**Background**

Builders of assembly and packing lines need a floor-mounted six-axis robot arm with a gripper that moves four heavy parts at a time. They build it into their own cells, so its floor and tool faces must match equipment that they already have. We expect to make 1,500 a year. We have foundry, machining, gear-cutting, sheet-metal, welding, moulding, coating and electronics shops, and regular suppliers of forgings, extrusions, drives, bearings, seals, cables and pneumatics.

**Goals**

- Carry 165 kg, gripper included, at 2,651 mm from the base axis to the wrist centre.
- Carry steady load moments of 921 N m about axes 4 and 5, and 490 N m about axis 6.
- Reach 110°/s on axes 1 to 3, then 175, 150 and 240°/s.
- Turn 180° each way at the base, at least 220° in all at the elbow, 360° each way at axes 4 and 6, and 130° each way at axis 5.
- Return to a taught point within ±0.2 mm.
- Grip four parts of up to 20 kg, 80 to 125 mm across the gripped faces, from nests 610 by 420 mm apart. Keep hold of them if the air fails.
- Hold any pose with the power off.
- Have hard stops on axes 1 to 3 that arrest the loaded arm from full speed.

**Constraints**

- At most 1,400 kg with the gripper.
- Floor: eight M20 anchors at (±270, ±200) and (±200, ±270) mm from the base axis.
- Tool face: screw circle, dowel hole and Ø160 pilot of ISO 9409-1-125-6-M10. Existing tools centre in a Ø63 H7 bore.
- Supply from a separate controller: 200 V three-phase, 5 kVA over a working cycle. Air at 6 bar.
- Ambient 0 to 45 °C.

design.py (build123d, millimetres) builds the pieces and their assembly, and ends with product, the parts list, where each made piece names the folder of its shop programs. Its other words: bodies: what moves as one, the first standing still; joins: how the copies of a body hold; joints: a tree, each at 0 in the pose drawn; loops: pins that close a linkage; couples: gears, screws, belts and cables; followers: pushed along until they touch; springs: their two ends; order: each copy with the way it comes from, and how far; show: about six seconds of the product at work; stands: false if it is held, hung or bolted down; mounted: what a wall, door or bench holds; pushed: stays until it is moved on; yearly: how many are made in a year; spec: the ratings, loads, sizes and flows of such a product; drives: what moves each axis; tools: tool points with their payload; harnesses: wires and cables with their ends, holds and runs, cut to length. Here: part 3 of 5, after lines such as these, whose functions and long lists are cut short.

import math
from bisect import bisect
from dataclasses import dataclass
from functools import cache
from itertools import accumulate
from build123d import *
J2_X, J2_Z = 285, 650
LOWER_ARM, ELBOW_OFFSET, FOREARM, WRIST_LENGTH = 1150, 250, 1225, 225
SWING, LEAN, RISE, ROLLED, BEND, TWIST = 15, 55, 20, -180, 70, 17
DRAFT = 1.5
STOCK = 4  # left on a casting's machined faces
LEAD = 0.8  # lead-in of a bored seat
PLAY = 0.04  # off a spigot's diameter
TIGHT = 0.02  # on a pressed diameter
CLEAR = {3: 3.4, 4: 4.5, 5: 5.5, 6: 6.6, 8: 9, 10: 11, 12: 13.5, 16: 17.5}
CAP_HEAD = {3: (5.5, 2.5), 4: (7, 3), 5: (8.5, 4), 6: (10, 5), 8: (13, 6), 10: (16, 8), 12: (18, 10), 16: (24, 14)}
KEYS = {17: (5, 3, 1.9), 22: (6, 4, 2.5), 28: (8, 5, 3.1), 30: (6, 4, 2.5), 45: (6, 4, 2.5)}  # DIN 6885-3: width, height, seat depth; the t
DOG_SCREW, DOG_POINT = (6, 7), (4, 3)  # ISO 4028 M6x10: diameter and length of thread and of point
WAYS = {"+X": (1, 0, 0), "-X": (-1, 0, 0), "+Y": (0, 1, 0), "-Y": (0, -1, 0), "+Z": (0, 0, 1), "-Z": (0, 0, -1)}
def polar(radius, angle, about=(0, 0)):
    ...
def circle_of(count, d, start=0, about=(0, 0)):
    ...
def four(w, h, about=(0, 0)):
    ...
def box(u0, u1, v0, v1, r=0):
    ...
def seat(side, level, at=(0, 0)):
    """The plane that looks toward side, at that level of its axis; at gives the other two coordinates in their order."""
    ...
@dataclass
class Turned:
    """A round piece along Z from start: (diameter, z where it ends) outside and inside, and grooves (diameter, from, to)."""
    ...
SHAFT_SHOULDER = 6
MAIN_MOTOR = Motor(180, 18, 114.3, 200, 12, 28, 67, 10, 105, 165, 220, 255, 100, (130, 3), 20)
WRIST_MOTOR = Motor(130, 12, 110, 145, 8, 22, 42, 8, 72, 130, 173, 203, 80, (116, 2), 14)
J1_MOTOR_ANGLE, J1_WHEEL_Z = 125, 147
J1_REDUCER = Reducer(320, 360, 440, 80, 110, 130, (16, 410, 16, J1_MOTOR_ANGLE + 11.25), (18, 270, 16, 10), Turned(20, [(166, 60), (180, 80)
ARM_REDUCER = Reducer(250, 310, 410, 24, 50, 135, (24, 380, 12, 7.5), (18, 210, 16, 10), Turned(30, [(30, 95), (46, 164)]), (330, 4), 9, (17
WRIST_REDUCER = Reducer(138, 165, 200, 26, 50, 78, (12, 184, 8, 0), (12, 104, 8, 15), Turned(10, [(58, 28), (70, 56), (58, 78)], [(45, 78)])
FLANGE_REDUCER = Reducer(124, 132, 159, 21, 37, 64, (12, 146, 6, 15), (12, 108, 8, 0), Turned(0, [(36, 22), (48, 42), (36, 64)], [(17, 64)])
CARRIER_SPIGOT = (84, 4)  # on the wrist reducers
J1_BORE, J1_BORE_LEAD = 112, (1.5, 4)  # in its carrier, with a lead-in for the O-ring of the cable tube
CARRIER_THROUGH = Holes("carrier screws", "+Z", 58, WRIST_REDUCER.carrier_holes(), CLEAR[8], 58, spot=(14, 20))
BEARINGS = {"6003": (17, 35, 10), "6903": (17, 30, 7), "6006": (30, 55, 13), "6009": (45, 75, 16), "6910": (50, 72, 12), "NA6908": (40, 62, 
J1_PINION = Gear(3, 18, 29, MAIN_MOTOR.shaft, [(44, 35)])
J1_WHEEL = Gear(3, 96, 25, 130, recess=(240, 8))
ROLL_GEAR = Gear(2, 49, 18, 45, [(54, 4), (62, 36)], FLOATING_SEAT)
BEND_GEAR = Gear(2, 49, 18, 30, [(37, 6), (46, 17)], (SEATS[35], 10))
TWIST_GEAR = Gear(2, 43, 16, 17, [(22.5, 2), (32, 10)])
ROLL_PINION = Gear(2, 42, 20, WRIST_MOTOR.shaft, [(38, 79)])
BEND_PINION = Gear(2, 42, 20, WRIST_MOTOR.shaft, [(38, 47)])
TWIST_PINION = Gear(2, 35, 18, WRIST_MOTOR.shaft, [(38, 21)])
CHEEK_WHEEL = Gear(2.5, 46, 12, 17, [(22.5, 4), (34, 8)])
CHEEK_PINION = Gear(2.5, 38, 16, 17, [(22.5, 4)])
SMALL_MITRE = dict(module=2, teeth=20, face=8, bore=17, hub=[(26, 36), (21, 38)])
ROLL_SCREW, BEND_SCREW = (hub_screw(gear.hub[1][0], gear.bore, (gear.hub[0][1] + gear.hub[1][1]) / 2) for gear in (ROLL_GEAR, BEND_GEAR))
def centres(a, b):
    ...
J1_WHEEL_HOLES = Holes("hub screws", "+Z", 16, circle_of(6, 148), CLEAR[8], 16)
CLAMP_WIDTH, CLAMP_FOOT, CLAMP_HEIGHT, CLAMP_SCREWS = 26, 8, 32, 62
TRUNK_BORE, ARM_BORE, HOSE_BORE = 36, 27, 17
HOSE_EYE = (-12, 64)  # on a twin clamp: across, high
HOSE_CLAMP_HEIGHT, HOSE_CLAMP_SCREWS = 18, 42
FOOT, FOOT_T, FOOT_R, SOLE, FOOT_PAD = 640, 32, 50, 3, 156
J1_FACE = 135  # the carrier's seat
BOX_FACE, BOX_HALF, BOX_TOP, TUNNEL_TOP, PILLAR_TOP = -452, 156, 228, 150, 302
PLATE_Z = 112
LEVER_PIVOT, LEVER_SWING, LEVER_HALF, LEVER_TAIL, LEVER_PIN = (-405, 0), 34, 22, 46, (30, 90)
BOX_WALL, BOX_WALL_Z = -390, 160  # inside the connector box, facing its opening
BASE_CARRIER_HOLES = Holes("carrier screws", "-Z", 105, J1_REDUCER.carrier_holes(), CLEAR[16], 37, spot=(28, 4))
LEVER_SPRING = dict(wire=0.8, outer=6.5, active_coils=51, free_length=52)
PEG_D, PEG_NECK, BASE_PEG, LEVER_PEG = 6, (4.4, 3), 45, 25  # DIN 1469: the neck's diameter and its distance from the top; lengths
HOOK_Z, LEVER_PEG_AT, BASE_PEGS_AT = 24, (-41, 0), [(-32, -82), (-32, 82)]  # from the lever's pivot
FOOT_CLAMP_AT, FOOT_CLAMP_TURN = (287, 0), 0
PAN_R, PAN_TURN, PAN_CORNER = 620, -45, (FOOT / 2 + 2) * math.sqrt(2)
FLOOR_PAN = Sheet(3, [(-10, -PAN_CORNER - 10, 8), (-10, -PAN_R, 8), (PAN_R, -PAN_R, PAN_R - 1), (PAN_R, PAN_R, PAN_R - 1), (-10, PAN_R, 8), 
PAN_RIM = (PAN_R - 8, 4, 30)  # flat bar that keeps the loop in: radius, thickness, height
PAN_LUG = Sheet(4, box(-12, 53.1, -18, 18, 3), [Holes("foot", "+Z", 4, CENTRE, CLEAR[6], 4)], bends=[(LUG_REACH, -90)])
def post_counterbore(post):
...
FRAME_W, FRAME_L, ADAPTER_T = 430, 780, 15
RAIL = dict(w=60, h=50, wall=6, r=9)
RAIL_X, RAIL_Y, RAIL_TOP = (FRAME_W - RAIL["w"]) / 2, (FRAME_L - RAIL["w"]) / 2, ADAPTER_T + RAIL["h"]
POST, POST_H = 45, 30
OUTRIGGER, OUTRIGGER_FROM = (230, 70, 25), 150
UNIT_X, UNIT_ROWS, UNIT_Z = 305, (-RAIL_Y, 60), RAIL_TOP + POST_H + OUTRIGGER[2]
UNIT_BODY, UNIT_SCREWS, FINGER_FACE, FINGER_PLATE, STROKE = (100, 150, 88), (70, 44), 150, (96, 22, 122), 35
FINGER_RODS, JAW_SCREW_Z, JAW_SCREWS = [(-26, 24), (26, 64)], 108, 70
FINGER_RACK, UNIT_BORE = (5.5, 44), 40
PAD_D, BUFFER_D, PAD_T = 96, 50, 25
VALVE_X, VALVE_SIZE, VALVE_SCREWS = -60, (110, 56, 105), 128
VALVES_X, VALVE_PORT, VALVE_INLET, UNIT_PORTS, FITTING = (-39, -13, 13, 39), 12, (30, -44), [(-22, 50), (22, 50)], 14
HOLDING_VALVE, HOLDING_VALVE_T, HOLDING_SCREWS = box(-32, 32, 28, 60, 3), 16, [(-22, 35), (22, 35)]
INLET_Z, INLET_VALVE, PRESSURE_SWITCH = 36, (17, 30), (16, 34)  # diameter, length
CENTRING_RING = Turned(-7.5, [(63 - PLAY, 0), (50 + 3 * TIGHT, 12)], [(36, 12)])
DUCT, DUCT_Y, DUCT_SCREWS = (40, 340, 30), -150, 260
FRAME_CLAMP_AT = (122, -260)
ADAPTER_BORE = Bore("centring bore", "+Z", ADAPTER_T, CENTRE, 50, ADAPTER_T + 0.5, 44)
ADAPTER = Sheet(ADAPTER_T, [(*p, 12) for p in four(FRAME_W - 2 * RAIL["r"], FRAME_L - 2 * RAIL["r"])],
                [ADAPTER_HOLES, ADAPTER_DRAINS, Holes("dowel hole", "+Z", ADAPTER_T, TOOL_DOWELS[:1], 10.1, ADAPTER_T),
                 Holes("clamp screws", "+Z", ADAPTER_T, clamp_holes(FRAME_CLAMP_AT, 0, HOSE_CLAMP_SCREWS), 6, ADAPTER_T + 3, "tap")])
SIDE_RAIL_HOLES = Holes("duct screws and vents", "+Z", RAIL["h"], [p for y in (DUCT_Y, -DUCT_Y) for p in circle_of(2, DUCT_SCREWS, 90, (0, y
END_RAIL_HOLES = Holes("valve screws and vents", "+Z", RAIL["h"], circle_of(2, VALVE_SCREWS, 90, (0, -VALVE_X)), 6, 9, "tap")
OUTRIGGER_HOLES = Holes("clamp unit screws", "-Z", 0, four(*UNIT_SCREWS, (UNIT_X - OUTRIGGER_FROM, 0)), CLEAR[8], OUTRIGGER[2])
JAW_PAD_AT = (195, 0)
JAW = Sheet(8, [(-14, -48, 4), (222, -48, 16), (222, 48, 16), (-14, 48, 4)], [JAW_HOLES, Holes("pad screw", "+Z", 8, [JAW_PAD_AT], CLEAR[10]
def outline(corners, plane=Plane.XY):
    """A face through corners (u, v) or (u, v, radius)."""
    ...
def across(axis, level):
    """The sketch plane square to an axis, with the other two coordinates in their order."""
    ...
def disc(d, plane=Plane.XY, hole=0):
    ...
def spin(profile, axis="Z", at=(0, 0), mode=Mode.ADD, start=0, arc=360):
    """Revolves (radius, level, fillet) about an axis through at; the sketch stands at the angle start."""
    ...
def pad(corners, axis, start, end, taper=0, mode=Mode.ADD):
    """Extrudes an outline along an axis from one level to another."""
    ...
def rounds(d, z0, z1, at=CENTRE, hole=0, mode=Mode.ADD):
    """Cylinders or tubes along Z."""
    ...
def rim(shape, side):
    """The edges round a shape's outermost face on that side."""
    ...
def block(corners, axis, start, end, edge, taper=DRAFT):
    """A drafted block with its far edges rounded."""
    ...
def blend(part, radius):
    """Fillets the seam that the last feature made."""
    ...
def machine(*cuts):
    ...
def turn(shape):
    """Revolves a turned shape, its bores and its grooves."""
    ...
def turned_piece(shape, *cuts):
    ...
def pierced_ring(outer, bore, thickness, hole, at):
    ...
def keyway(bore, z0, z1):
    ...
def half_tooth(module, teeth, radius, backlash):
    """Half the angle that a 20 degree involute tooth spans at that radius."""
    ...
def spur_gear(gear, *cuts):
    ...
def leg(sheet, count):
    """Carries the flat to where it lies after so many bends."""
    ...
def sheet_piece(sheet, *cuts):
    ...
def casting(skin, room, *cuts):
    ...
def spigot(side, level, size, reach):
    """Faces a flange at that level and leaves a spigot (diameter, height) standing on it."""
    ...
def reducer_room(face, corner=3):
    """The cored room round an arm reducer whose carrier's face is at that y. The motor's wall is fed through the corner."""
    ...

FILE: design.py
@cache
def elbow_skin():
    with BuildPart() as part:
        pad(GEARBOX, "X", MOTOR_WALL + 3, FOREARM_ROOT - 3)
        fillet(rim(part, "-X") + rim(part, "+X"), 8)
        for at in WRIST_MOTORS_AT:
            pad([(*p, 26) for p in four(128, 128, at)], "X", MOTOR_WALL + 6, MOTOR_WALL - STOCK)
        extrude(disc(224, seat("+X", FOREARM_ROOT - 6, J4)), 6 + STOCK, dir=(1, 0, 0))
        loft([outline(corners, across("Y", y)) for y, corners in ELBOW_CHIN], ruled=True)
        loft([outline(corners, across("Y", y)) for y, corners in CHIN_POCKET], ruled=True, mode=Mode.SUBTRACT)
        spin(ELBOW_DRUM, "Y")
        pad(ELBOW_WEB_OUTLINE, "Y", ELBOW_PARTING, J3_SEAT - 3, DRAFT)
        spin(STOP_LUG, "Y", start=-STOP_LUG_ENDS[1], arc=STOP_LUG_ENDS[1] - STOP_LUG_ENDS[0])
        pad([(-34, -200), (-12, J3_ZERO_AT[1] - 12, 10), (12, J3_ZERO_AT[1] - 12, 10), (34, -200)], "Y", J3_SEAT + 1, ELBOW_PARTING - 1)
        add(block([(*p, 12) for p in four(100, 100, GEARBOX_PAD)], "Z", GEARBOX_TOP - 2, GEARBOX_PAD_HOLES.level, 3, 5))
        blend(part, 3)
    return part.part


@cache
def elbow_room():
    with BuildPart() as part:
        pad(GEAR_ROOM, "X", *GEAR_ROOM_X)
        extrude([disc(96, seat("-X", 200, at)) for at in WRIST_MOTORS_AT], 45, dir=(-1, 0, 0))
        extrude(disc(120, seat("+X", 285, J4)), 52, dir=(1, 0, 0))
        spin(reducer_room(J3_FACE), "Y")
    return part.part


def make_elbow_housing():
    return casting(elbow_skin(), elbow_room(), *ELBOW_CUTS, GEARBOX_PAD_HOLES)


@cache
def forearm_skin():
    with BuildPart() as part:
        spin(FOREARM_TUBE, "X")
        for x, top in FOREARM_PADS:
            add(block(box(x - 22, x + 22, -32, 32, 10), "Z", 60, top, 3, 5))
            blend(part, 2)
        for way in (-1, 1):
            spin([(r, way * y, *edge) for r, y, *edge in FOREARM_BOSS], "Y", (FOREARM_PADS[1][0], 0))
            blend(part, 2)
    return part.part


@cache
def forearm_room():
    with BuildPart() as part:
        spin(FOREARM_ROOM, "X")
    return part.part


def make_forearm():
    with BuildPart() as part:
        add(casting(forearm_skin(), forearm_room()))
        spigot("-X", FOREARM_ROOT, FOREARM_SPIGOT, 240)
        extrude(disc(240, seat("+X", FOREARM_COLLAR), COLLAR_NECK), 12, dir=(1, 0, 0), mode=Mode.SUBTRACT)
        chamfer(rim(part, "-X").sort_by(SortBy.LENGTH)[-1], LEAD)
        extrude(disc(ROOT_BOSS[0], seat("-X", ROOT_BEARING)), ROOT_BOSS[1])
        chamfer(rim(part, "-X"), LEAD)
        machine(*FOREARM_CUTS)
    return part.part


@cache
def wrist_skin():
    with BuildPart() as part:
        spin(WRIST_BARREL, "Y")
        spin(WRIST_NECK, "X")
        blend(part, 6)
    return part.part


@cache
def wrist_room():
    with BuildPart() as part:
        spin(WRIST_BARREL_ROOM, "Y")
        spin(WRIST_NECK_ROOM, "X")
    return part.part


def make_wrist_housing():
    with BuildPart() as part:
        add(casting(wrist_skin(), wrist_room(), WRIST_J4_SEAT))
        extrude(disc(140, seat("+X", WRIST_COLLAR), WRIST_COLLAR_NECK), 9, dir=(1, 0, 0), mode=Mode.SUBTRACT)
        machine(*WRIST_CUTS)
    return part.part


@cache
def yoke_skin():
    with BuildPart() as part:
        pad(YOKE_BRIDGE, "Y", -YOKE_GAP - 5, YOKE_GAP + 5)
        spin(YOKE_NOSE, "X")
        pad(GEAR_CHEEK, "Y", -YOKE_GAP, COVER_SEAT - 3, DRAFT)
        add(block(REDUCER_CHEEK, "Y", YOKE_GAP, 100, 5))
        add(block(GEAR_POCKET, "Y", COVER_SEAT - 4, CHEEK_FLOOR, 2), mode=Mode.SUBTRACT)
        spin(CHEEK_BOSS, "Y")
        blend(part, 2)
    return part.part


@cache
def yoke_room():
    with BuildPart() as part:
        spin([(0, 80), (25, 80, 20), (26, 144), (62, 144), (62, YOKE_FACE + 8), (0, YOKE_FACE + 8)], "X")
        spin([(0, -120), (16, -120), (19, 0), (0, 0)], "Y", CROSS)
        spin([(0, -120), (28, -120), (30, -55), (0, -55)], "Y")
        spin([(0, 55), (79, 55), (77, 120), (0, 120)], "Y")
    return part.part


def make_wrist_yoke():
    return casting(yoke_skin(), yoke_room(), *YOKE_CUTS)

@cache
def balancer_skin():
    with BuildPart() as part:
        spin(BALANCER_BARREL, "X")
        for way in (-1, 1):
            spin([(r, way * y, *edge) for r, y, *edge in TRUNNION_BOSS], "Y")
            blend(part, 5)
        spin([(0, 150), (18, 150), (16, BALANCER_EYEBOLT.level, 2), (0, BALANCER_EYEBOLT.level)], "Z", BALANCER_EYEBOLT.at[0])
        blend(part, 4)
        spin([(0, 30), (11, 30), (10, BUSH_PORT.level, 2), (0, BUSH_PORT.level)], "Z", BUSH_PORT.at[0])
    return part.part


@cache
def balancer_room():
    with BuildPart() as part:
        spin(BALANCER_ROOM, "X")
        for way in (-1, 1):
            spin([(r, way * y, *edge) for r, y, *edge in TRUNNION_BOSS], "Y", mode=Mode.SUBTRACT)
    return part.part


def make_balancer_case():
    return casting(balancer_skin(), balancer_room(), BALANCER_VENTS, *BALANCER_CUTS, BALANCER_EYEBOLT, BUSH_PORT)


@cache
def balancer_cap_skin():
    with BuildPart() as part:
        spin(BALANCER_CAP)
    return part.part


@cache
def balancer_cap_room():
    with BuildPart() as part:
        spin(BALANCER_CAP_ROOM)
    return part.part


def make_balancer_cap():
    with BuildPart() as part:
        add(casting(balancer_cap_skin(), balancer_cap_room()))
        spigot("-Z", 0, BALANCER_CAP_SPIGOT, 350)
        machine(BALANCER_CAP_HOLES, BALANCER_CAP_BORE, JACKING_HOLES)
    return part.part


@cache
def eye_skin():
    with BuildPart() as part:
        with BuildSketch() as sketch:
            Circle(EYE_R)
            Rectangle(EYE_SHANK + 3, EYE_NECK, align=(Align.MAX, Align.CENTER))
            fillet(sketch.vertices().filter_by_position(Axis.X, -EYE_R + 1, 0), 16)
            Circle(27, mode=Mode.SUBTRACT)
        extrude(amount=EYE_WIDTH / 2 + 3, taper=DRAFT)
        mirror(about=Plane.XY)
    return part.part


def make_rod_eye():
    with BuildPart() as part:
        add(eye_skin())
        machine(*EYE_CUTS, *EYE_SCREWS)
    return part.part


# ================================================================== gears, shafts and other turned pieces
def make_j1_pinion():
    return spur_gear(J1_PINION)


def make_j1_wheel():
    return spur_gear(J1_WHEEL, J1_WHEEL_HOLES)


def make_roll_gear():
    return spur_gear(ROLL_GEAR, ROLL_SCREW)


def make_bend_gear():
    return spur_gear(BEND_GEAR, BEND_SCREW)


def make_twist_gear():
    return spur_gear(TWIST_GEAR)


def make_roll_pinion():
    return spur_gear(ROLL_PINION)


def make_bend_pinion():
    return spur_gear(BEND_PINION)


def make_twist_pinion():
    return spur_gear(TWIST_PINION)


def make_cheek_wheel():
    return spur_gear(CHEEK_WHEEL)


def make_cheek_pinion():
    return spur_gear(CHEEK_PINION)


def make_roll_shaft():
    return turned_piece(ROLL_SHAFT, *ROLL_SEATS, ROLL_DOG)


def make_bend_shaft():
    return turned_piece(BEND_SHAFT, *BEND_SEATS, BEND_DOG, MITRE_DOG, STEADY_HOLES)


def make_twist_shaft():
    return turned_piece(TWIST_SHAFT, *TWIST_SEATS)


def make_cross_shaft():
    return turned_piece(CROSS_SHAFT, *CROSS_SEATS)


def make_bend_input_shaft():
    return turned_piece(BEND_INPUT, *BEND_INPUT_SEATS, MITRE_DOG)


def make_steady_bush():
    return turned_piece(STEADY_BUSH)


def make_bearing_cartridge():
    return turned_piece(CARTRIDGE, CARTRIDGE_HOLES)


def make_cartridge_shim():
    return pierced_ring(*CARTRIDGE_SHIM, CARTRIDGE_HOLES.d, CARTRIDGE_HOLES.at)


def make_sleeve_shim():
    return make_ring(*SLEEVE_SHIM)


def make_thrust_shim():
    return make_ring(*THRUST_SHIM)


def make_cross_sleeve():
    return turned_piece(CROSS_SLEEVE)


def make_cable_tube():
    return turned_piece(CABLE_TUBE)


def make_lever_pin():
    return turned_piece(LEVER_STOP_PIN)


def make_lever_post():
    return turned_piece(LEVER_POST, post_counterbore(LEVER_POST))


def make_stop_post():
    return turned_piece(STOP_POST, post_counterbore(STOP_POST))


def make_stop_pad():
    return make_ring(STOP_PAD_D, STOP_PAD_BORE, STOP_PAD_LENGTH)


def make_balancer_rod():
    return turned_piece(ROD, *ROD_FLATS, ROD_PIN_HOLE)


def make_spring_piston():
    return turned_piece(PISTON)


def make_rod_bush():
    return turned_piece(ROD_BUSH, BUSH_GREASE_WAY)


def make_trunnion_pin():
    return turned_piece(TRUNNION_PIN, TRUNNION_PIN_HOLES, TRUNNION_PORT, TRUNNION_GREASE_WAY)


def make_eye_pin():
    return turned_piece(EYE_PIN, EYE_PIN_HOLES, EYE_PIN_JACKS, EYE_PORT, EYE_GREASE_WAY)


def make_eye_washer():
    return turned_piece(EYE_WASHER)


def make_reducer_cap():
    return turned_piece(BEND_CAP, BEND_CAP_HOLES, BEND_CAP_PORT)


def make_tool_flange():
    return turned_piece(TOOL_FLANGE, FLANGE_HOLES, FLANGE_TAPS, *FLANGE_DOWELS, FLANGE_ZERO, FLANGE_PORT)


def make_centring_ring():
    return turned_piece(CENTRING_RING)


def make_gear_cover():
    with BuildPart() as part:
        pad(GEAR_COVER, "Z", 0, COVER_T)
        fillet(rim(part, "+Z"), COVER_EDGE)
        machine(GEAR_COVER_HOLES, GEAR_COVER_PORT, GEAR_COVER_CLAMP)
    return part.part


def make_outer_spring():
    return coil_spring(SPRING_LENGTH, **SPRINGS["Outer spring"])


def make_middle_spring():
    return coil_spring(SPRING_LENGTH, **SPRINGS["Middle spring"])


def make_inner_spring():
    return coil_spring(SPRING_LENGTH, **SPRINGS["Inner spring"])


def make_lever_spring():
    return coil_spring(LEVER_SPRING_LENGTH, **LEVER_SPRING)


def coil_spring(length, wire, outer, **_):
    return make_ring(outer, outer - 2 * wire, length)


# ================================================================== sheet, frame and board
def make_connector_plate():
    return sheet_piece(CONNECTOR_PLATE)


def make_plate_gasket():
    return sheet_piece(PLATE_GASKET)


def make_battery_cover():
    return sheet_piece(BATTERY_COVER)


def make_battery_gasket():
    return sheet_piece(BATTERY_GASKET)


def make_stop_lever():
    return sheet_piece(STOP_LEVER)


def make_trunk_bracket():
    return sheet_piece(TRUNK_BRACKET)


def make_balancer_cover():
    return pierced_ring(*BALANCER_COVER, CLEAR[JACKING_HOLES.d], JACKING_HOLES.at)


def make_head_guard():
    return sheet_piece(HEAD_GUARD)


def make_lower_guard():
    return sheet_piece(LOWER_GUARD)


def make_upper_guard():
    return sheet_piece(UPPER_GUARD)


def make_floor_pan():
    return sheet_piece(FLOOR_PAN)


def make_pan_rim():
    radius, t, high = PAN_RIM
    with BuildPart() as part:
        spin(box(radius - t / 2, radius + t / 2, 0, high), start=-90, arc=180)
    return part.part


def make_pan_lug():
    return sheet_piece(PAN_LUG)


def make_hose_bracket():
    return sheet_piece(HOSE_BRACKET)


def make_elbow_bracket():
    return sheet_piece(ELBOW_BRACKET)


def make_jaw():
    return sheet_piece(JAW)


def make_adapter_plate():
    return sheet_piece(ADAPTER, ADAPTER_BORE)


def rail(length, *cuts):
    """Box tube along Y, mitred so that its -x side is the long one."""
    w, h, wall, r = RAIL.values()
    with BuildPart() as part:
        pad(box(-w / 2, w / 2, 0, h, r), "Y", -length / 2, length / 2)
        pad(box(wall - w / 2, w / 2 - wall, wall, h - wall, r - wall), "Y", -length / 2, length / 2, mode=Mode.SUBTRACT)
        pad([(-x, way * (length / 2 - w / 2 + x)) for x, way in ((w, -1), (w, 1), (-w, 1), (-w, -1))], "Z", -1, h + 1, mode=Mode.INTERSECT)
        machine(*cuts)
    return part.part


def make_side_rail():
    return rail(FRAME_L, SIDE_RAIL_HOLES)


def make_end_rail():
    return rail(FRAME_W, END_RAIL_HOLES)


def make_frame_post():
    with BuildPart() as part:
        pad(four(POST, POST), "Z", 0, POST_H)
    return part.part


def make_outrigger():
    length, width, thickness = OUTRIGGER
    with BuildPart() as part:
        pad(box(0, length, -width / 2, width / 2), "Z", 0, thickness)
        machine(OUTRIGGER_HOLES)
    return part.part


def make_distribution_board():
    with BuildPart() as part:
        pad(four(*BOARD_SIZE), "Z", 0, BOARD_T)
        rounds(3.2, 0, BOARD_T, four(*BOARD_SCREWS), mode=Mode.SUBTRACT)
    return part.part


# ================================================================== bought pieces
def hexagon(flats):
    return circle_of(6, flats / math.cos(math.radians(30)))


def octagon(flats, edge=0):
    return [(*p, edge) for p in circle_of(8, flats / math.cos(math.radians(22.5)), 22.5)]


def make_ring(outer, bore, width):
    with BuildPart() as part:
        rounds(outer, 0, width, hole=bore)
    return part.part


@cache
def make_screw(d, length):
    head, key = CAP_HEAD[d]
    tip = min(0.6, 0.12 * d)
    with BuildPart() as part:
        spin([(0, -length), (d / 2 - tip, -length), (d / 2, tip - length), (d / 2, 0), (head / 2, 0), (head / 2, 0.9 * d), (head / 2 - 0.09 * d, d), (0, d)])
        pad(hexagon(key), "Z", 0.45 * d, d, mode=Mode.SUBTRACT)
    return part.part


def make_grease_plug():
    with BuildPart() as part:
        spin([(0, -8), (3.5, -8), (4, -7.5), (4, 0), (6, 0), (6, 3, 0.5), (0, 3)])
        pad(hexagon(4), "Z", -1, 3, mode=Mode.SUBTRACT)
    return part.part


def make_pipe_plug(thread, length):
    with BuildPart() as part:
        turn(Turned(-length, [(thread, 0)]))
        pad(hexagon(thread / 2), "Z", -length / 2, 0, mode=Mode.SUBTRACT)
    return part.part


def make_fitting(thread, d, length):
    """A breather, valve or switch that screws in by its hexagon."""
    with BuildPart() as part:
        turn(Turned(-8, [(thread, 0), (d - 1, length)]))
        pad(hexagon(d), "Z", 0, 6)
    return part.part


def make_peg(length):
    """Its neck lies on z = 0."""
    neck, top = PEG_NECK
    return turned_piece(Turned(top - length, [(PEG_D, top)], grooves=[(neck, -1.3, 1.3)]))


def make_trunk_boot():
    with BuildPart() as part:
        spin(TRUNK_BOOT)
    return part.part


def make_grease_nipple():
    with BuildPart() as part:
        spin([(0, -5.5), (3.5, -5.5), (4, -5), (4, 0), (2.9, 3), (2.3, 5.5, 1), (3.4, 7.5, 1), (2, 9.5), (0, 9.5)])
        pad(hexagon(9), "Z", 0, 3)
    return part.part


def make_locating_screw():
    """Its shoulder lies on z = 0, with the dog point below."""
    with BuildPart() as part:
        turn(Turned(-DOG_POINT[1], [(DOG_POINT[0], 0), DOG_SCREW], edge=0.4))
        pad(hexagon(3), "Z", DOG_SCREW[1] - 3.5, DOG_SCREW[1], mode=Mode.SUBTRACT)
    return part.part


def make_lock_nut():
    with BuildPart() as part:
        pad(hexagon(10), "Z", 0, 5.2)
        rounds(9.4, 5.2, 7)
        rounds(6, 0, 7, mode=Mode.SUBTRACT)
    return part.part


def make_dowel(d, length):
    return turned_piece(Turned(0, [(d, length)], edge=d / 10))


def make_rod_nut():
    flats, body, height = ROD_NUT
    with BuildPart() as part:
        pad(hexagon(flats), "Z", 0, body)
        rounds(50, body, height)
        for angle in (0, 60, 120):
            extrude(outline(four(flats, 7), Plane.XY.offset(body).rotated((0, 0, angle))), height - body, dir=(0, 0, 1), mode=Mode.SUBTRACT)
        rounds(ROD_THREAD, 0, height, mode=Mode.SUBTRACT)
    return part.part


def make_key(shaft, length):
    width, height, depth = KEYS[shaft]
    with BuildPart() as part:
        with BuildSketch(Plane.YZ.offset(shaft / 2 - depth)):
            SlotOverall(length, width, rotation=90)
        extrude(amount=height)
    return part.part


def make_circlip(bore, outer, thickness, gap=2):
    with BuildPart() as part:
        rounds(outer, 0, thickness, hole=bore)
        pad(box(-outer, 0, -gap / 2, gap / 2), "Z", 0, thickness, mode=Mode.SUBTRACT)
    return part.part


def make_bearing(name, ring):
    bore, outer, width = BEARINGS[name]
    race, groove = (bore + share * (outer - bore) for share in (0.32, 0.78))
    with BuildPart() as part:
        if ring == "inner":
            rounds(race, 0, width, hole=bore)
            rounds(groove, width / 4, 3 * width / 4, hole=bore)
        else:
            rounds(outer, 0, width, hole=race + 0.6)
            rounds(groove + 0.1, width / 4 - 0.05, 3 * width / 4 + 0.05, mode=Mode.SUBTRACT)
    return part.part


def make_o_ring(bore, cord):
    with BuildPart() as part:
        Torus((bore + cord) / 2, cord / 2)
    return part.part


def o_ring_groove(size, face):
    bore, cord = size
    rounds(bore + 2.7 * cord, face - 0.78 * cord, face, hole=bore, mode=Mode.SUBTRACT)


def make_lip_seal(bore, outer, width):
    r, lip = bore / 2, (outer - bore) / 8
    with BuildPart() as part:
        spin([(r + lip / 2, 0), (outer / 2, 0), (outer / 2, width), (outer / 2 - lip, width), (outer / 2 - lip, 0.3 * width),
              (r + 1.5 * lip, 0.3 * width), (r + 1.5 * lip, 0.9 * width), (r + lip / 2, 0.9 * width), (r - 0.3, 0.7 * width)])
    return part.part


def make_motor_stator(m):
    """Flange, wound housing and angled power socket."""
    x, _, z = m.power_socket
    with BuildPart() as part:
        pad([(*p, 0.2 * m.flange) for p in four(m.flange, m.flange)], "Z", -m.plate, 0)
        pad(octagon(m.flange - 6, 8), "Z", -m.stator_end, -m.plate)
        for turn_by in range(0, 360, 90):
            grooves = [box(m.flange / 2 - 6, m.flange, y - 2, y + 2) for y in (-0.13 * m.flange, 0.13 * m.flange)]
            extrude([outline(g, Plane.XY.offset(-m.plate - 6).rotated((0, 0, turn_by))) for g in grooves], m.stator_end, dir=(0, 0, -1), mode=Mode.SUBTRACT)
        turn(Turned(-1, [(m.pilot - PLAY, 5)]))
        pad(box(m.flange / 2 - 5, x + m.socket, -m.socket, m.socket, 5), "Z", z, z + 32)
        rounds(36.1, -m.stator_end, 5, mode=Mode.SUBTRACT)
        rounds(m.rotor + 1.6, 11.9 - m.stator_end, -m.plate - 9.9, mode=Mode.SUBTRACT)
        rounds(CLEAR[m.screw], -m.plate, 0, m.holes(), mode=Mode.SUBTRACT)
        o_ring_groove(m.o_ring, 0)
    return part.part


def make_motor_rotor(m):
    """Keyed shaft, magnet drum, brake disc and code disc."""
    with BuildPart() as part:
        turn(Turned(12 - m.encoder_end, [(m.encoder - 30, 14 - m.encoder_end), (20, -m.stator_end - 16), (m.rotor, -m.stator_end - 8), (36, 12 - m.stator_end),
                                         (m.rotor, -m.plate - 10), (36, SHAFT_SHOULDER), (m.shaft - TIGHT, m.shaft_end)]))
        add(Pos(0, 0, (m.shaft_end + SHAFT_SHOULDER) / 2) * make_key(m.shaft, m.shaft_end - 14))
        rounds(m.shaft_screw, m.shaft_end - 30, m.shaft_end, mode=Mode.SUBTRACT)
    return part.part


def make_motor_brake(m):
    with BuildPart() as part:
        add(block(octagon(m.flange - 12, 12), "Z", -m.stator_end, -m.brake_end, 6, 0))
        rounds(m.rotor + 4, -m.stator_end - 16.3, -m.stator_end - 7.7, mode=Mode.SUBTRACT)
        rounds(38, -m.brake_end, -m.stator_end, mode=Mode.SUBTRACT)
    return part.part


def make_motor_encoder(m):
    x, _, z = m.encoder_socket
    with BuildPart() as part:
        spin([(10.1, -m.brake_end), (m.encoder / 2, -m.brake_end), (m.encoder / 2 - 2, -m.encoder_end, 6), (0, -m.encoder_end),
              (0, 8 - m.encoder_end), (m.encoder / 2 - 10, 8 - m.encoder_end), (m.encoder / 2 - 10, -m.brake_end - 6), (10.1, -m.brake_end - 6)])
        pad(box(-10, 10, z - 9, z + 14, 3), "X", x - 32, x)
    return part.part


def output_seal(r):
    return r.carrier, min(r.carrier + 20, r.body - 3), 8


def main_bearings(r, play=0, mode=Mode.ADD):
    width = r.length // 7
    for z in (r.gap + 12, r.length - 6 - width):
        rounds((r.carrier + r.body) / 2 + 2 * play, z - play, z + width + play, mode=mode)


def make_reducer_case(r):
    with BuildPart() as part:
        turn(Turned(r.gap, [(r.body - r.play, r.flange_from), (r.flange, r.flange_to), (r.body - r.play, r.length)], [(output_seal(r)[1], r.gap + 8), (r.carrier + 0.14 - r.play, r.length)]))
        rounds(CLEAR[r.case_screws[2]], r.flange_from, r.flange_to, r.case_holes(), mode=Mode.SUBTRACT)
        o_ring_groove(r.o_ring, r.flange_to)
        main_bearings(r, 0.05, Mode.SUBTRACT)
    return part.part


def carrier_taps(r):
    return FLANGE_SCREWS if r is FLANGE_REDUCER else r.carrier_holes()


def make_reducer_carrier(r, through=None):
    thread = r.carrier_screws[2]
    with BuildPart() as part:
        turn(Turned(0, [(r.carrier - r.play, r.length - 2)]))
        main_bearings(r)
        if r.face_ring:
            o_ring_groove(r.face_ring, 0.78 * r.face_ring[1])
        if r is WRIST_REDUCER:
            turn(Turned(-CARRIER_SPIGOT[1], [(CARRIER_SPIGOT[0] - PLAY, 1)]))
        if through:
            machine(through)
        else:
            rounds(thread, 0, 2.25 * thread, carrier_taps(r), mode=Mode.SUBTRACT)
        if r.grease_way:
            rounds(r.grease_way[1], 0, r.length, [(r.grease_way[0], 0)], mode=Mode.SUBTRACT)
        if r is J1_REDUCER:
            spin([(0, 0), (J1_BORE / 2 + J1_BORE_LEAD[0], 0), (J1_BORE / 2, J1_BORE_LEAD[1]), (J1_BORE / 2, r.length), (0, r.length)], mode=Mode.SUBTRACT)
        else:
            rounds(r.input.outside[0][0] + 0.1, -5, r.length, mode=Mode.SUBTRACT)
        for (d, z1), z0 in zip(r.input.outside, [r.input.start, *(z for _, z in r.input.outside)]):
            rounds(d + 0.1, z0 - 0.1, z1 + 0.1, mode=Mode.SUBTRACT)
    return part.part

def make_reducer_input(r):
    with BuildPart() as part:
        turn(r.input)
        if r is J1_REDUCER:
            rounds(8, J1_WHEEL_Z - 18, J1_WHEEL_Z, J1_WHEEL_HOLES.at, mode=Mode.SUBTRACT)
        elif r is ARM_REDUCER:
            rounds(MAIN_MOTOR.shaft, 100, r.input.end, mode=Mode.SUBTRACT)
            keyway(MAIN_MOTOR.shaft, 100, r.input.end)
            rounds(CLEAR[MAIN_MOTOR.shaft_screw], r.input.start, 100, mode=Mode.SUBTRACT)
        else:
            keyway(r.input.inside[0][0], r.input.start, r.input.end)
    return part.part


def make_mitre_gear(module, teeth, face, bore, hub, front=0, screws=()):
    """A straight mitre gear with its cone's apex at the origin and a tooth on +X."""
    pitch, slant = module * teeth / 2, math.sqrt(0.5)
    cone, toe = pitch / slant, 1 - face * slant / pitch
    heel = lambda height, scale=1: ((pitch + height * slant) * scale, (pitch - height * slant) * scale)
    root, back = -1.25 * module, -1.9 * module

    def tooth(scale):
        flank = [(h, math.radians(half_tooth(module, teeth / slant, cone + h, 0.2)) * (cone + h)) for h in (-1.5 * module, -0.8 * module, -0.4 * module, 0, 0.5 * module, 0.95 * module)]
        return Face(Wire.make_polygon([(heel(h, scale)[0], way * w * scale, heel(h, scale)[1]) for way in (1, -1) for h, w in flank[::way]]))

    front = front or heel(root, toe)[1]
    (d0, z0), (d1, z1) = hub
    with BuildPart() as part:
        spin(list(dict.fromkeys([(bore / 2, front), (sum(heel(root, toe)) - front, front) if front > heel(root, toe)[1] else heel(root, toe), heel(root, toe), heel(root), heel(back),
                                 (d0 / 2, heel(back)[1] + 2), (d0 / 2, z0), (d1 / 2, z0), (d1 / 2, z1), (bore / 2, z1)])))
        one = loft([tooth(toe + 0.01), tooth(0.99)], ruled=True, mode=Mode.PRIVATE)
        add([one.rotate(Axis.Z, 360 * k / teeth) for k in range(teeth)])
        keyway(bore, 0, z1)
        machine(*screws)
    return part.part


def make_clamp(bore, height=CLAMP_HEIGHT, screws=CLAMP_SCREWS, twin=False):
    """A hinged conduit clamp; the conduit runs along Y."""
    half = bore / 2 + 5
    with BuildPart() as part:
        pad([(*p, 5) for p in four(screws + 16, CLAMP_WIDTH)], "Z", 0, CLAMP_FOOT)
        pad([(-half, 1), (half, 1), (half, height + half, half - 3), (-half, height + half, half - 3)], "Y", -CLAMP_WIDTH / 2, CLAMP_WIDTH / 2)
        eyes = [((0, height), bore)]
        if twin:
            x, z = HOSE_EYE
            pad([(x - 6, height), (x + 13, height), (x + 13, z + 13, 11), (x - 13, z + 13, 11), (x - 13, z - 12)], "Y", -CLAMP_WIDTH / 2, CLAMP_WIDTH / 2)
            eyes.append((HOSE_EYE, HOSE_BORE))
        extrude([disc(d, seat("+Y", -CLAMP_WIDTH, at)) for at, d in eyes], 2 * CLAMP_WIDTH, dir=(0, 1, 0), mode=Mode.SUBTRACT)
        rounds(CLEAR[6], 0, CLAMP_FOOT, circle_of(2, screws), mode=Mode.SUBTRACT)
    return part.part


def make_base_socket():
    """Bulkhead housing, size 24B, with its insert."""
    with BuildPart() as part:
        pad([(*p, 4) for p in four(43, 140)], "Z", 0, 4)
        pad([(*p, 4) for p in four(41, 119)], "Z", 4, SOCKET_HEIGHT)
        pad(four(33, 107), "Z", -10, 0)
        pad(four(33, 107), "Z", SOCKET_HEIGHT - 12, SOCKET_HEIGHT, mode=Mode.SUBTRACT)
        rounds(CLEAR[4], 0, 4, four(*SOCKET_SCREWS), mode=Mode.SUBTRACT)
    return part.part


def make_base_plug():
    """Hood, size 24B, with its locking levers and cable gland."""
    with BuildPart() as part:
        add(block([(*p, 8) for p in four(43, 120)], "Z", 0, HOOD_HEIGHT, 5))
        pad(four(33, 107), "Z", -11, 0)
        for way in (-1, 1):
            pad([(way * y, z) for y, z in ((59.5, -14), (63.5, -14), (63.5, 16), (57.5, 16), (57.5, 0), (59.5, 0))], "X", -11, 11)
        pad(hexagon(41), "Z", HOOD_HEIGHT, HOOD_HEIGHT + 10)
        turn(Turned(HOOD_HEIGHT, [(39, HOOD_HEIGHT + 24)], edge=2))
    return part.part


def make_spacer():
    with BuildPart() as part:
        pad(hexagon(5.5), "Z", 0, SPACER)
        rounds(3, -3, 0)
        rounds(3, SPACER - 7, SPACER, mode=Mode.SUBTRACT)
    return part.part


def make_battery():
    with BuildPart() as part:
        pad([(*p, 3) for p in four(78, 14)], "Z", 0, 3)
        add(block([(*p, 4) for p in four(57, 32)], "Z", 0, BATTERY_HEIGHT, 3, 0))
        rounds(CLEAR[3], 0, 3, circle_of(2, HOLDER_SCREWS), mode=Mode.SUBTRACT)
    return part.part


def along_y(d, y0, y1, at, mode=Mode.ADD):
    extrude([disc(d, seat("+Y", y0, p)) for p in at], y1 - y0, dir=(0, 1, 0), mode=mode)


def make_gripper_body():
    w, length, h = UNIT_BODY
    with BuildPart() as part:
        pad(box(-w / 2, w / 2, 0, h, 4), "Y", -length / 2, length / 2)
        for way in (1, -1):
            rods = [(way * x, z) for x, z in FINGER_RODS]
            along_y(18.1, -length, length, rods, Mode.SUBTRACT)
            along_y(10.1, -length, length, [(way * FINGER_RACK[0], FINGER_RACK[1])], Mode.SUBTRACT)
            along_y(UNIT_BORE + 0.1, *sorted((way * (40 - STROKE), way * 50)), rods[1:], Mode.SUBTRACT)
            pad(box(way * 20 - 2.5, way * 20 + 2.5, h - 3, h), "Y", -length, length, mode=Mode.SUBTRACT)
        for d, depth, at in ((4, 3, UNIT_PORTS), (4, 11, HOLDING_SCREWS)):
            extrude([disc(d, seat("-X", -w / 2, p)) for p in at], depth, dir=(1, 0, 0), mode=Mode.SUBTRACT)
        rounds(8, 0, 13, four(*UNIT_SCREWS), mode=Mode.SUBTRACT)
    return part.part


def make_holding_valve():
    face = -UNIT_BODY[0] / 2 - HOLDING_VALVE_T
    with BuildPart() as part:
        pad(HOLDING_VALVE, "X", face, face + HOLDING_VALVE_T)
        extrude([disc(12, seat("-X", face, p)) for p in UNIT_PORTS], FITTING, dir=(-1, 0, 0))
        extrude([disc(CLEAR[4], seat("-X", face, p)) for p in HOLDING_SCREWS], HOLDING_VALVE_T, dir=(1, 0, 0), mode=Mode.SUBTRACT)
    return part.part


def make_gripper_finger():
    w, t, h = FINGER_PLATE
    with BuildPart() as part:
        pad(box(-w / 2, w / 2, 2, h, 3), "Y", FINGER_FACE - t, FINGER_FACE)
        along_y(18, -30, FINGER_FACE - t, FINGER_RODS)
        along_y(UNIT_BORE, 40, 50, FINGER_RODS[1:])
        along_y(10, -20, FINGER_FACE - t, [FINGER_RACK])
        along_y(30, FINGER_FACE - 9, FINGER_FACE, FINGER_RODS, Mode.SUBTRACT)
        along_y(15, FINGER_FACE - 9, FINGER_FACE - 1, FINGER_RODS)
        along_y(20, FINGER_FACE - t, FINGER_FACE, [(-x, z) for x, z in FINGER_RODS], Mode.SUBTRACT)
        along_y(8, FINGER_FACE - t, FINGER_FACE, circle_of(2, JAW_SCREWS, 0, (0, JAW_SCREW_Z)), Mode.SUBTRACT)
    return part.part


def make_buffer(d):
    with BuildPart() as part:
        spin([(5, 0), (d / 2, 0), (d / 2, PAD_T, 6), (0, PAD_T), (0, 16), (5, 16)])
    return part.part


def make_valve_terminal():
    w, d, h = VALVE_SIZE
    with BuildPart() as part:
        pad([(*p, 4) for p in four(VALVE_SCREWS + 16, 30)], "Z", 0, 8)
        pad([(*p, 3) for p in four(w, d)], "Z", 0, 50)
        for x in VALVES_X:
            add(block(box(x - 11, x + 11, 2 - d / 2, d / 2 - 2, 3), "Z", 50, h, 2, 0))
            rounds(12, h, h + FITTING, [(x, -VALVE_PORT), (x, VALVE_PORT)])
        pad(box(0, VALVE_INLET[0], VALVE_INLET[1] - 12, 2 - d / 2, 1), "Z", 2, 48)
        rounds(CLEAR[6], 0, 8, circle_of(2, VALVE_SCREWS), mode=Mode.SUBTRACT)
        extrude([disc(10, Plane(port)) for port in VALVE_PORTS], -10, mode=Mode.SUBTRACT)
    return part.part


def make_hose_duct():
    w, length, h = DUCT
    with BuildPart() as part:
        pad(four(w, length), "Z", 0, h)
        pad(four(w - 4, length), "Z", 2, h, mode=Mode.SUBTRACT)
        extrude([outline(four(2 * w, 6, (0, y)), Plane.XY.offset(10)) for y in range(-150, 151, 25)], h, dir=(0, 0, 1), mode=Mode.SUBTRACT)
        rounds(CLEAR[6], 0, 2, circle_of(2, DUCT_SCREWS, 90), mode=Mode.SUBTRACT)
    return part.part


# ================================================================== where everything stands
def facing(origin, x, z):
    return Plane(origin, x_dir=WAYS[x], z_dir=WAYS[z]).location


def point(frame, *p):
    return [round(v, 3) for v in (frame * Pos(*p)).position]


def heading(frame, way="+Z"):
    return [round(v, 6) for v in (frame * Pos(*WAYS.get(way, way))).position - frame.position]


def up(z):
    return Pos(0, 0, z)


def about_z(angle):
    return Rot(0, 0, angle)


def meshing(toward, gear, turned, mate):
    """How far the mate of a turned gear is turned, so that tooth meets gap."""
    return toward + 180 + 180 / mate.teeth + (toward - turned) * gear.teeth / mate.teeth


FLIP = Rot(180, 0, 0)
BASE = about_z(SWING)
HEAD = Location()
ARM = Pos(J2_X, 0, J2_Z) * Rot(0, -LEAN, 0)
ELBOW = ARM * up(LOWER_ARM) * Rot(0, LEAN - RISE, 0)
FORE = ELBOW * up(ELBOW_OFFSET)
WRIST = FORE * Pos(FOREARM, 0, 0)
YOKE = WRIST * Rot(0, -BEND, 0)
TOOL = YOKE * Pos(WRIST_LENGTH, 0, 0) * Rot(0, 90, 0) * about_z(TWIST)
FLANGE = TOOL * up(-FLANGE_T)

PULL = (ARM * Pos(CRANK_AT[0], 0, CRANK_AT[1])).position - Vector(TRUNNION[0], 0, TRUNNION[1])
BALANCER = Pos(TRUNNION[0], BALANCER_Y, TRUNNION[1]) * Rot(0, -math.degrees(math.atan2(PULL.Z, PULL.X)), 0)
EYE = BALANCER * Pos(PULL.length, 0, 0) * Rot(90, 0, 0)
ROD_AXIS = BALANCER * seat("-X", PULL.length).location
CAP = BALANCER * seat("-X", CASE_REAR).location
SPRING_LENGTH = round(SPRING_SEAT + PISTON_BACK - PULL.length, 2)
SPRING_SEATS = {name: BALANCER * seat("-X", SPRING_SEAT + SEAT_STEP * k).location for k, name in enumerate(SPRINGS)}
TRUNNIONS = [seat(holes.side, holes.level, TRUNNION).location for holes in HEAD_PIN_HOLES]
CRANK_PIN = ARM * seat("-Y", EAR_FACE, CRANK_AT).location

J1_UNIT = up(J1_FACE)
J2_UNIT = seat("+Y", J2_FACE, J2).location
J3_UNIT = ELBOW * seat("+Y", J3_FACE).location
J4_UNIT = WRIST * seat("-X", -J4_FACE).location
J5_UNIT = YOKE * seat("+Y", J5_FACE).location
J5_CARRIER = WRIST * seat("+Y", J5_FACE).location
J6_UNIT = YOKE * seat("-X", J6_FACE).location
J1_INPUT = J1_UNIT * about_z(meshing(J1_MOTOR_ANGLE + 180, J1_PINION, 0, J1_WHEEL))
MAIN_MOTORS = [Pos(*J1_MOTOR_AT, J1_MOTOR_Z) * FLIP, J2_UNIT * up(MOTOR_SETBACK) * about_z(180) * FLIP, J3_UNIT * up(MOTOR_SETBACK) * FLIP]

SHAFTS = WRIST * facing((0, 0, 0), "-Y", "-X")
MOTOR_AXES = [SHAFTS * Pos(*polar(centres(pinion, gear), angle), FOREARM - MOTOR_WALL) for pinion, gear, angle in WRIST_DRIVES]
WRIST_MOTORS = [axis * about_z(socket) * FLIP for axis, socket in zip(MOTOR_AXES, (180, 180, 90))]
WRIST_ROTORS = [axis * about_z(meshing(angle, gear, 0, pinion)) * FLIP for axis, (pinion, gear, angle) in zip(MOTOR_AXES, WRIST_DRIVES)]
ENCODERS = [motor * about_z(socket) for motor, socket in zip(MAIN_MOTORS + WRIST_MOTORS, (90, 0, 30, 0, 0, -120))]
BEND_AXIS = WRIST * facing((0, 0, 0), "-X", "+Y")
FIRST_TURN = 180 - BEND + 180 / SMALL_MITRE["teeth"]
SECOND_TURN = meshing(0, CHEEK_WHEEL, FIRST_TURN, CHEEK_PINION)
CROSS_AXES = [YOKE * seat("-Y", 0).location * about_z(FIRST_TURN), YOKE * seat("-Y", 0, CROSS).location * about_z(SECOND_TURN),
              YOKE * facing((CROSS[0], 0, 0), "-Y", "+X") * about_z(180 / SMALL_MITRE["teeth"] - SECOND_TURN)]
COVER = YOKE * seat("-Y", COVER_SEAT).location
REDUCER_CAP = J5_UNIT * up(WRIST_REDUCER.flange_to)

PLATE = BASE * facing((BOX_FACE - PLATE_GASKET.t, 0, PLATE_Z), "-Y", "-X")
SOCKETS = [PLATE * Pos(*at, CONNECTOR_PLATE.t) for at in SOCKETS_AT]
HATCH = PLATE * Pos(*BATTERY_AT, CONNECTOR_PLATE.t + BATTERY_GASKET.t)
HOLDER = HATCH * Pos(*HOLDER_AT)
BOARD = PLATE * Pos(*BOARD_AT, -SPACER) * Rot(0, 180, 0)
LEVER = BASE * Pos(*LEVER_PIVOT, PILLAR_TOP)
PAN = BASE * about_z(PAN_TURN)
LEVER_SPRING_LENGTH = round(math.dist(LEVER_PEG_AT, BASE_PEGS_AT[0]) - PEG_D, 2)
LEVER_SPRINGS = [LEVER * Plane((*at, HOOK_Z), x_dir=(0, 0, 1), z_dir=Vector(LEVER_PEG_AT) - Vector(at)).offset(PEG_D / 2).location for at in BASE_PEGS_AT]
PLATE_BOND = PLATE * Pos(*PLATE_EARTH.at[0]) * FLIP
BRACKET = BASE * facing((BOX_WALL, 0, BOX_WALL_Z), "-Z", "-X")
GUARD = facing((GUARD_PAD[0], GUARD_Y, GUARD_PAD[1]), "-Z", "-Y")
ARM_GUARDS = ARM * seat("-Y", GUARD_SEAT).location
OUTREACH = ELBOW * facing((ELBOW_BRACKET_AT[0], J3_SEAT, ELBOW_BRACKET_AT[1]), "-Z", "-Y")
ARCH = ELBOW * facing((GEARBOX_PAD[0], GEARBOX_PAD[1] + PAD_SCREWS / 2, GEARBOX_PAD_HOLES.level), "+Y", "+Z")
TRUNK_CLAMPS = [BRACKET * leg(TRUNK_BRACKET, 1) * Pos(*BASE_CLAMP_AT, TRUNK_BRACKET.t) * about_z(90), seat("+Y", HEAD_CENTRE_HOLES.level, CENTRE_CLAMP_AT).location]
ARM_CLAMPS = [GUARD * Pos(*GUARD_CLAMP_AT) * FLIP, ELBOW * seat("+Y", GEARBOX_SIDE - 2, ELBOW_CLAMP_AT).location * about_z(90), Pos(*DECK_CLAMP_AT, HEAD_DECK_HOLES.level)]
TWIN_CLAMPS = [*(ARM_GUARDS * Pos(*at, LOWER_GUARD.t) for at in GUARDS_AT), OUTREACH * leg(ELBOW_BRACKET, 2) * Pos(*BRACKET_CLAMP_AT, ELBOW_BRACKET.t) * about_z(BRACKET_CLAMP_TURN)]
HOSE_CLAMPS = [ELBOW * seat("+Y", GEARBOX_SIDE - 2, TOP_CLAMP_AT).location, TOOL * Pos(*FRAME_CLAMP_AT) * FLIP, COVER * Pos(*COVER_CLAMP_AT, COVER_T) * about_z(COVER_CLAMP_TURN),
               BASE * Pos(*FOOT_CLAMP_AT, FOOT_T) * about_z(FOOT_CLAMP_TURN), ARCH * leg(HOSE_BRACKET, 1) * Pos(*ARCH_CLAMP_AT) * about_z(ARCH_CLAMP_TURN) * FLIP,
               GUARD * Pos(*GUARD_HOSE_AT, HEAD_GUARD.t) * about_z(90)]

CORNERS = [TOOL * Pos(0, row, 0) * about_z(turned) for row in UNIT_ROWS for turned in (180, 0)]
UNITS = [corner * Pos(UNIT_X, 0, UNIT_Z) for corner in CORNERS]
FINGERS = [(f"finger {k + 1}{side}", unit * about_z(turned + 180 * k)) for k, unit in enumerate(UNITS) for side, turned in (("a", 180), ("b", 0))]
JAW_SEAT = facing((0, FINGER_FACE, JAW_SCREW_Z), "+Z", "+Y")
PAD_SEAT = JAW_SEAT * leg(JAW, 2) * Pos(*JAW_PAD_AT)
VALVES = TOOL * Pos(VALVE_X, -RAIL_Y, RAIL_TOP)
VALVE_PORTS = [seat("+X", VALVE_INLET[0], (VALVE_INLET[1], INLET_Z)).location, seat("-X", 0, (VALVE_INLET[1], INLET_Z)).location]
DUCTS = [TOOL * Pos(x, DUCT_Y, RAIL_TOP) for x in (-RAIL_X, RAIL_X)]


def on(body, *places):
    return [(body, place) for place in places]


def each(seats, *steps):
    return [(body, place * step) for body, place in seats for step in steps]


def over(holes, lift=0):
    return [plane.offset(lift).location for plane in holes.planes()]


def spots(at, z):
    return [Pos(*p, z) for p in at]


def o_ring(size, face, side=-1):
    return up(face + side * 0.39 * size[1])


POSTS = on("head", *over(HEAD_POSTS[0])) + each(on("lower arm", ARM), *over(ARM_POSTS[0]))
NOSE = on("balancer", BALANCER * seat("+X", CASE_NOSE).location)
PIN_WASHERS = on("balancer rod", EYE, EYE * FLIP) + each(on("balancer", *TRUNNIONS), up(TRUNNION_HALF - PIN_SEAT - EYE_WIDTH / 2))
SLEEVES = on("wrist", CROSS_AXES[0]) + on("yoke", CROSS_AXES[1])
MAINS = list(zip(("head", "head", "elbow"), MAIN_MOTORS))
WRISTS = on("elbow", *WRIST_MOTORS)
ROTORS = [(f"J{k + 1} rotor", place) for k, place in enumerate(MAIN_MOTORS + WRIST_ROTORS)]
CROSSES = list(zip(("first cross shaft", "second cross shaft", "J6 input"), CROSS_AXES))
ROLL, BENDING, TWISTING, J5_INPUT = on("roll shaft", SHAFTS), on("bend shaft", SHAFTS), on("twist shaft", SHAFTS), on("J5 input", BEND_AXIS)
ARM_CARRIERS = on("lower arm", ARM * seat("+Y", J2_FACE).location, ARM * seat("+Y", J3_FACE, J3).location)
ARM_CASES = on("head", J2_UNIT) + on("elbow", J3_UNIT)
WRIST_CASES = on("elbow", J4_UNIT) + on("yoke", J5_UNIT)
CLAMPS = {"Trunk clamp": list(zip(("base", "head"), TRUNK_CLAMPS)), "Harness clamp": list(zip(("head", "elbow", "head"), ARM_CLAMPS)),
          "Twin clamp": list(zip(("lower arm", "lower arm", "elbow"), TWIN_CLAMPS)), "Hose clamp": list(zip(("elbow", "tool", "yoke", "base", "elbow", "head"), HOSE_CLAMPS))}
CLAMPS_BY = {"Clamp screw": [("Trunk clamp", 2), ("Harness clamp", 2), ("Harness clamp", 3), ("Hose clamp", 1), ("Hose clamp", 2), ("Hose clamp", 3), ("Hose clamp", 4)], "Guard clamp screw": [("Twin clamp", 1), ("Twin clamp", 2)],
             "Clamp bolt": [("Trunk clamp", 1), ("Harness clamp", 1), ("Twin clamp", 3), ("Hose clamp", 5), ("Hose clamp", 6)]}  # on sheet, with lock nuts


def clamp_fixings(clamps, step):
    return [fixing for name, k in clamps for fixing in each([CLAMPS[name][k - 1]], *(p * step for p in spots(circle_of(2, HOSE_CLAMP_SCREWS if name == "Hose clamp" else CLAMP_SCREWS), 0)))]


# Each bearing: its place, then body and copy inside it, body and copy round it.
BEARING_SEATS = {
    "NA4908": [(pin * up(TRUNNION_PIN.start), "head", f"Trunnion pin-{k + 1}", "balancer", "Balancer case-1") for k, pin in enumerate(TRUNNIONS)],
    "NA6908": [(EYE * up(-20), "lower arm", "Eye pin-1", "balancer rod", "Rod eye-1")],
    "6009": [(SHAFTS * up(ROLL_GEAR_Z - 16), "roll shaft", "Roll shaft-1", "elbow", "Forearm-1")],
    "6006": [*((SHAFTS * up(z), "bend shaft", "Bend shaft-1", "wrist", "Bearing cartridge-1") for z in (CARTRIDGE.start, CARTRIDGE.end - 13)),
             (SHAFTS * up(BEND_GEAR_Z - 13), "bend shaft", "Bend shaft-1", "roll shaft", "Roll gear-1")],
    "6903": [(SHAFTS * up(CROSS_SLEEVE.start), "twist shaft", "Twist shaft-1", "bend shaft", "Large mitre gear-1")],
    "6003": [*((place * up(z), body, f"Cross shaft-{k + 1}", ("wrist", "yoke")[k], f"Cross sleeve-{k + 1}") for k, (body, place) in enumerate(CROSSES[:2]) for z in (CROSS_SLEEVE.start, CROSS_SLEEVE.inside[1][1])),
             (SHAFTS * up(TWIST_GEAR_Z - 10), "twist shaft", "Twist shaft-1", "bend shaft", "Bend gear-1")],
    "6910": [(CROSS_AXES[0] * up(71), "wrist", "Cross sleeve-1", "yoke", "Wrist yoke-1")],
}

# Socket cap screws, class 12.9, set with thread lock: thread, length, places.
# On aluminium, sheet and plastic they get less preload; plugs, and screws that reach a grease room, take thread sealant
SCREWS = {
    "J1 carrier screw": (16, 60, each(on("base", BASE), *over(BASE_CARRIER_HOLES))),
    "J1 case screw": (16, 55, on("head", *over(HEAD_CASE_HOLES, J1_REDUCER.flange_to - J1_REDUCER.flange_from))),
    "J1 wheel screw": (8, 30, each(on("J1 input", J1_INPUT * up(J1_WHEEL_Z)), *over(J1_WHEEL_HOLES))),
    "J1 pinion screw": (10, 25, each(ROTORS[:1], up(SHAFT_SHOULDER + J1_PINION.blank.end + 3))),
    "Main motor screw": (12, 35, each(MAINS, *(FLIP * p for p in spots(MAIN_MOTOR.holes(), MAIN_MOTOR.plate)))),
    "Arm case screw": (12, 50, each(ARM_CASES, *(p * FLIP for p in spots(ARM_REDUCER.case_holes(), ARM_REDUCER.flange_from)))),
    "J2 carrier screw": (16, 60, each(on("lower arm", ARM), *over(ARM_J2_HOLES))),
    "J3 carrier screw": (16, 70, each(on("lower arm", ARM), *over(ARM_J3_HOLES))),
    "Post screw": (12, 50, each(POSTS, up(STOP_POST.start + POST_FLOOR)) + on("base", LEVER * up(LEVER_POST.start + POST_FLOOR))),
    "Input gear screw": (10, 90, each(ROTORS[1:3], up(MOTOR_SETBACK - ARM_REDUCER.input.start))),
    "Trunnion screw": (10, 20, each(on("head", *TRUNNIONS), *over(TRUNNION_PIN_HOLES))),
    "Eye pin screw": (6, 16, each(on("lower arm", CRANK_PIN), *over(EYE_PIN_HOLES))),
    "Balancer cap screw": (10, 25, each(on("balancer", CAP), *over(BALANCER_CAP_HOLES))),
    "Balancer cover screw": (10, 16, each(on("balancer", CAP), *over(JACKING_HOLES, BALANCER_COVER[2]))),
    "Cartridge screw": (4, 16, each(on("wrist", SHAFTS), *over(CARTRIDGE_HOLES))),
    "Forearm screw": (10, 35, each(on("elbow", FORE * seat("+X", FOREARM_COLLAR).location), *spots(FOREARM_ROOT_HOLES.at, 0))),
    "J4 case screw": (8, 40, each(on("elbow", FORE), *over(FOREARM_CASE_HOLES, WRIST_REDUCER.flange_to - WRIST_REDUCER.flange_from))),
    "J4 carrier screw": (8, 40, each(on("wrist", WRIST * seat("+X", WRIST_COLLAR).location), *spots(WRIST_J4_HOLES.at, 0))),
    "Wrist carrier screw": (8, 70, each(on("wrist", J5_CARRIER), *over(CARRIER_THROUGH))),
    "J5 case screw": (8, 80, each(on("yoke", REDUCER_CAP), *over(BEND_CAP_HOLES))),
    "J6 case screw": (6, 30, each(on("yoke", YOKE), *over(YOKE_J6_HOLES, FLANGE_REDUCER.flange_to - FLANGE_REDUCER.flange_from))),
    "Gear cover screw": (5, 12, each(on("yoke", COVER), *over(GEAR_COVER_HOLES))),
    "Flange screw": (8, 20, each(on("tool", FLANGE), *over(FLANGE_HOLES))),

    "Wrist motor screw": (8, 25, each(WRISTS, *(FLIP * p for p in spots(WRIST_MOTOR.holes(), WRIST_MOTOR.plate)))),
    "Roll pinion screw": (8, 80, each(ROTORS[3:4], up(SHAFT_SHOULDER + ROLL_PINION.blank.end + 3))),
    "Bend pinion screw": (8, 50, each(ROTORS[4:5], up(SHAFT_SHOULDER + BEND_PINION.blank.end + 3))),
    "Twist pinion screw": (8, 20, each(ROTORS[5:], up(SHAFT_SHOULDER + TWIST_PINION.blank.end + 3))),
    "Plate screw": (6, 12, each(on("base", PLATE), *over(PLATE_HOLES))),
    "Socket screw": (4, 8, each(on("base", PLATE), *over(PLATE_SOCKET_HOLES, 4))),
    "Battery cover screw": (4, 8, each(on("base", PLATE), *over(PLATE_COVER_HOLES, BATTERY_GASKET.t + BATTERY_COVER.t))),
    "Board screw": (3, 6, each(on("base", BOARD), *spots(four(*BOARD_SCREWS), BOARD_T))),
    "Holder screw": (3, 6, each(on("base", HOLDER * FLIP), *spots(circle_of(2, HOLDER_SCREWS), 3))),
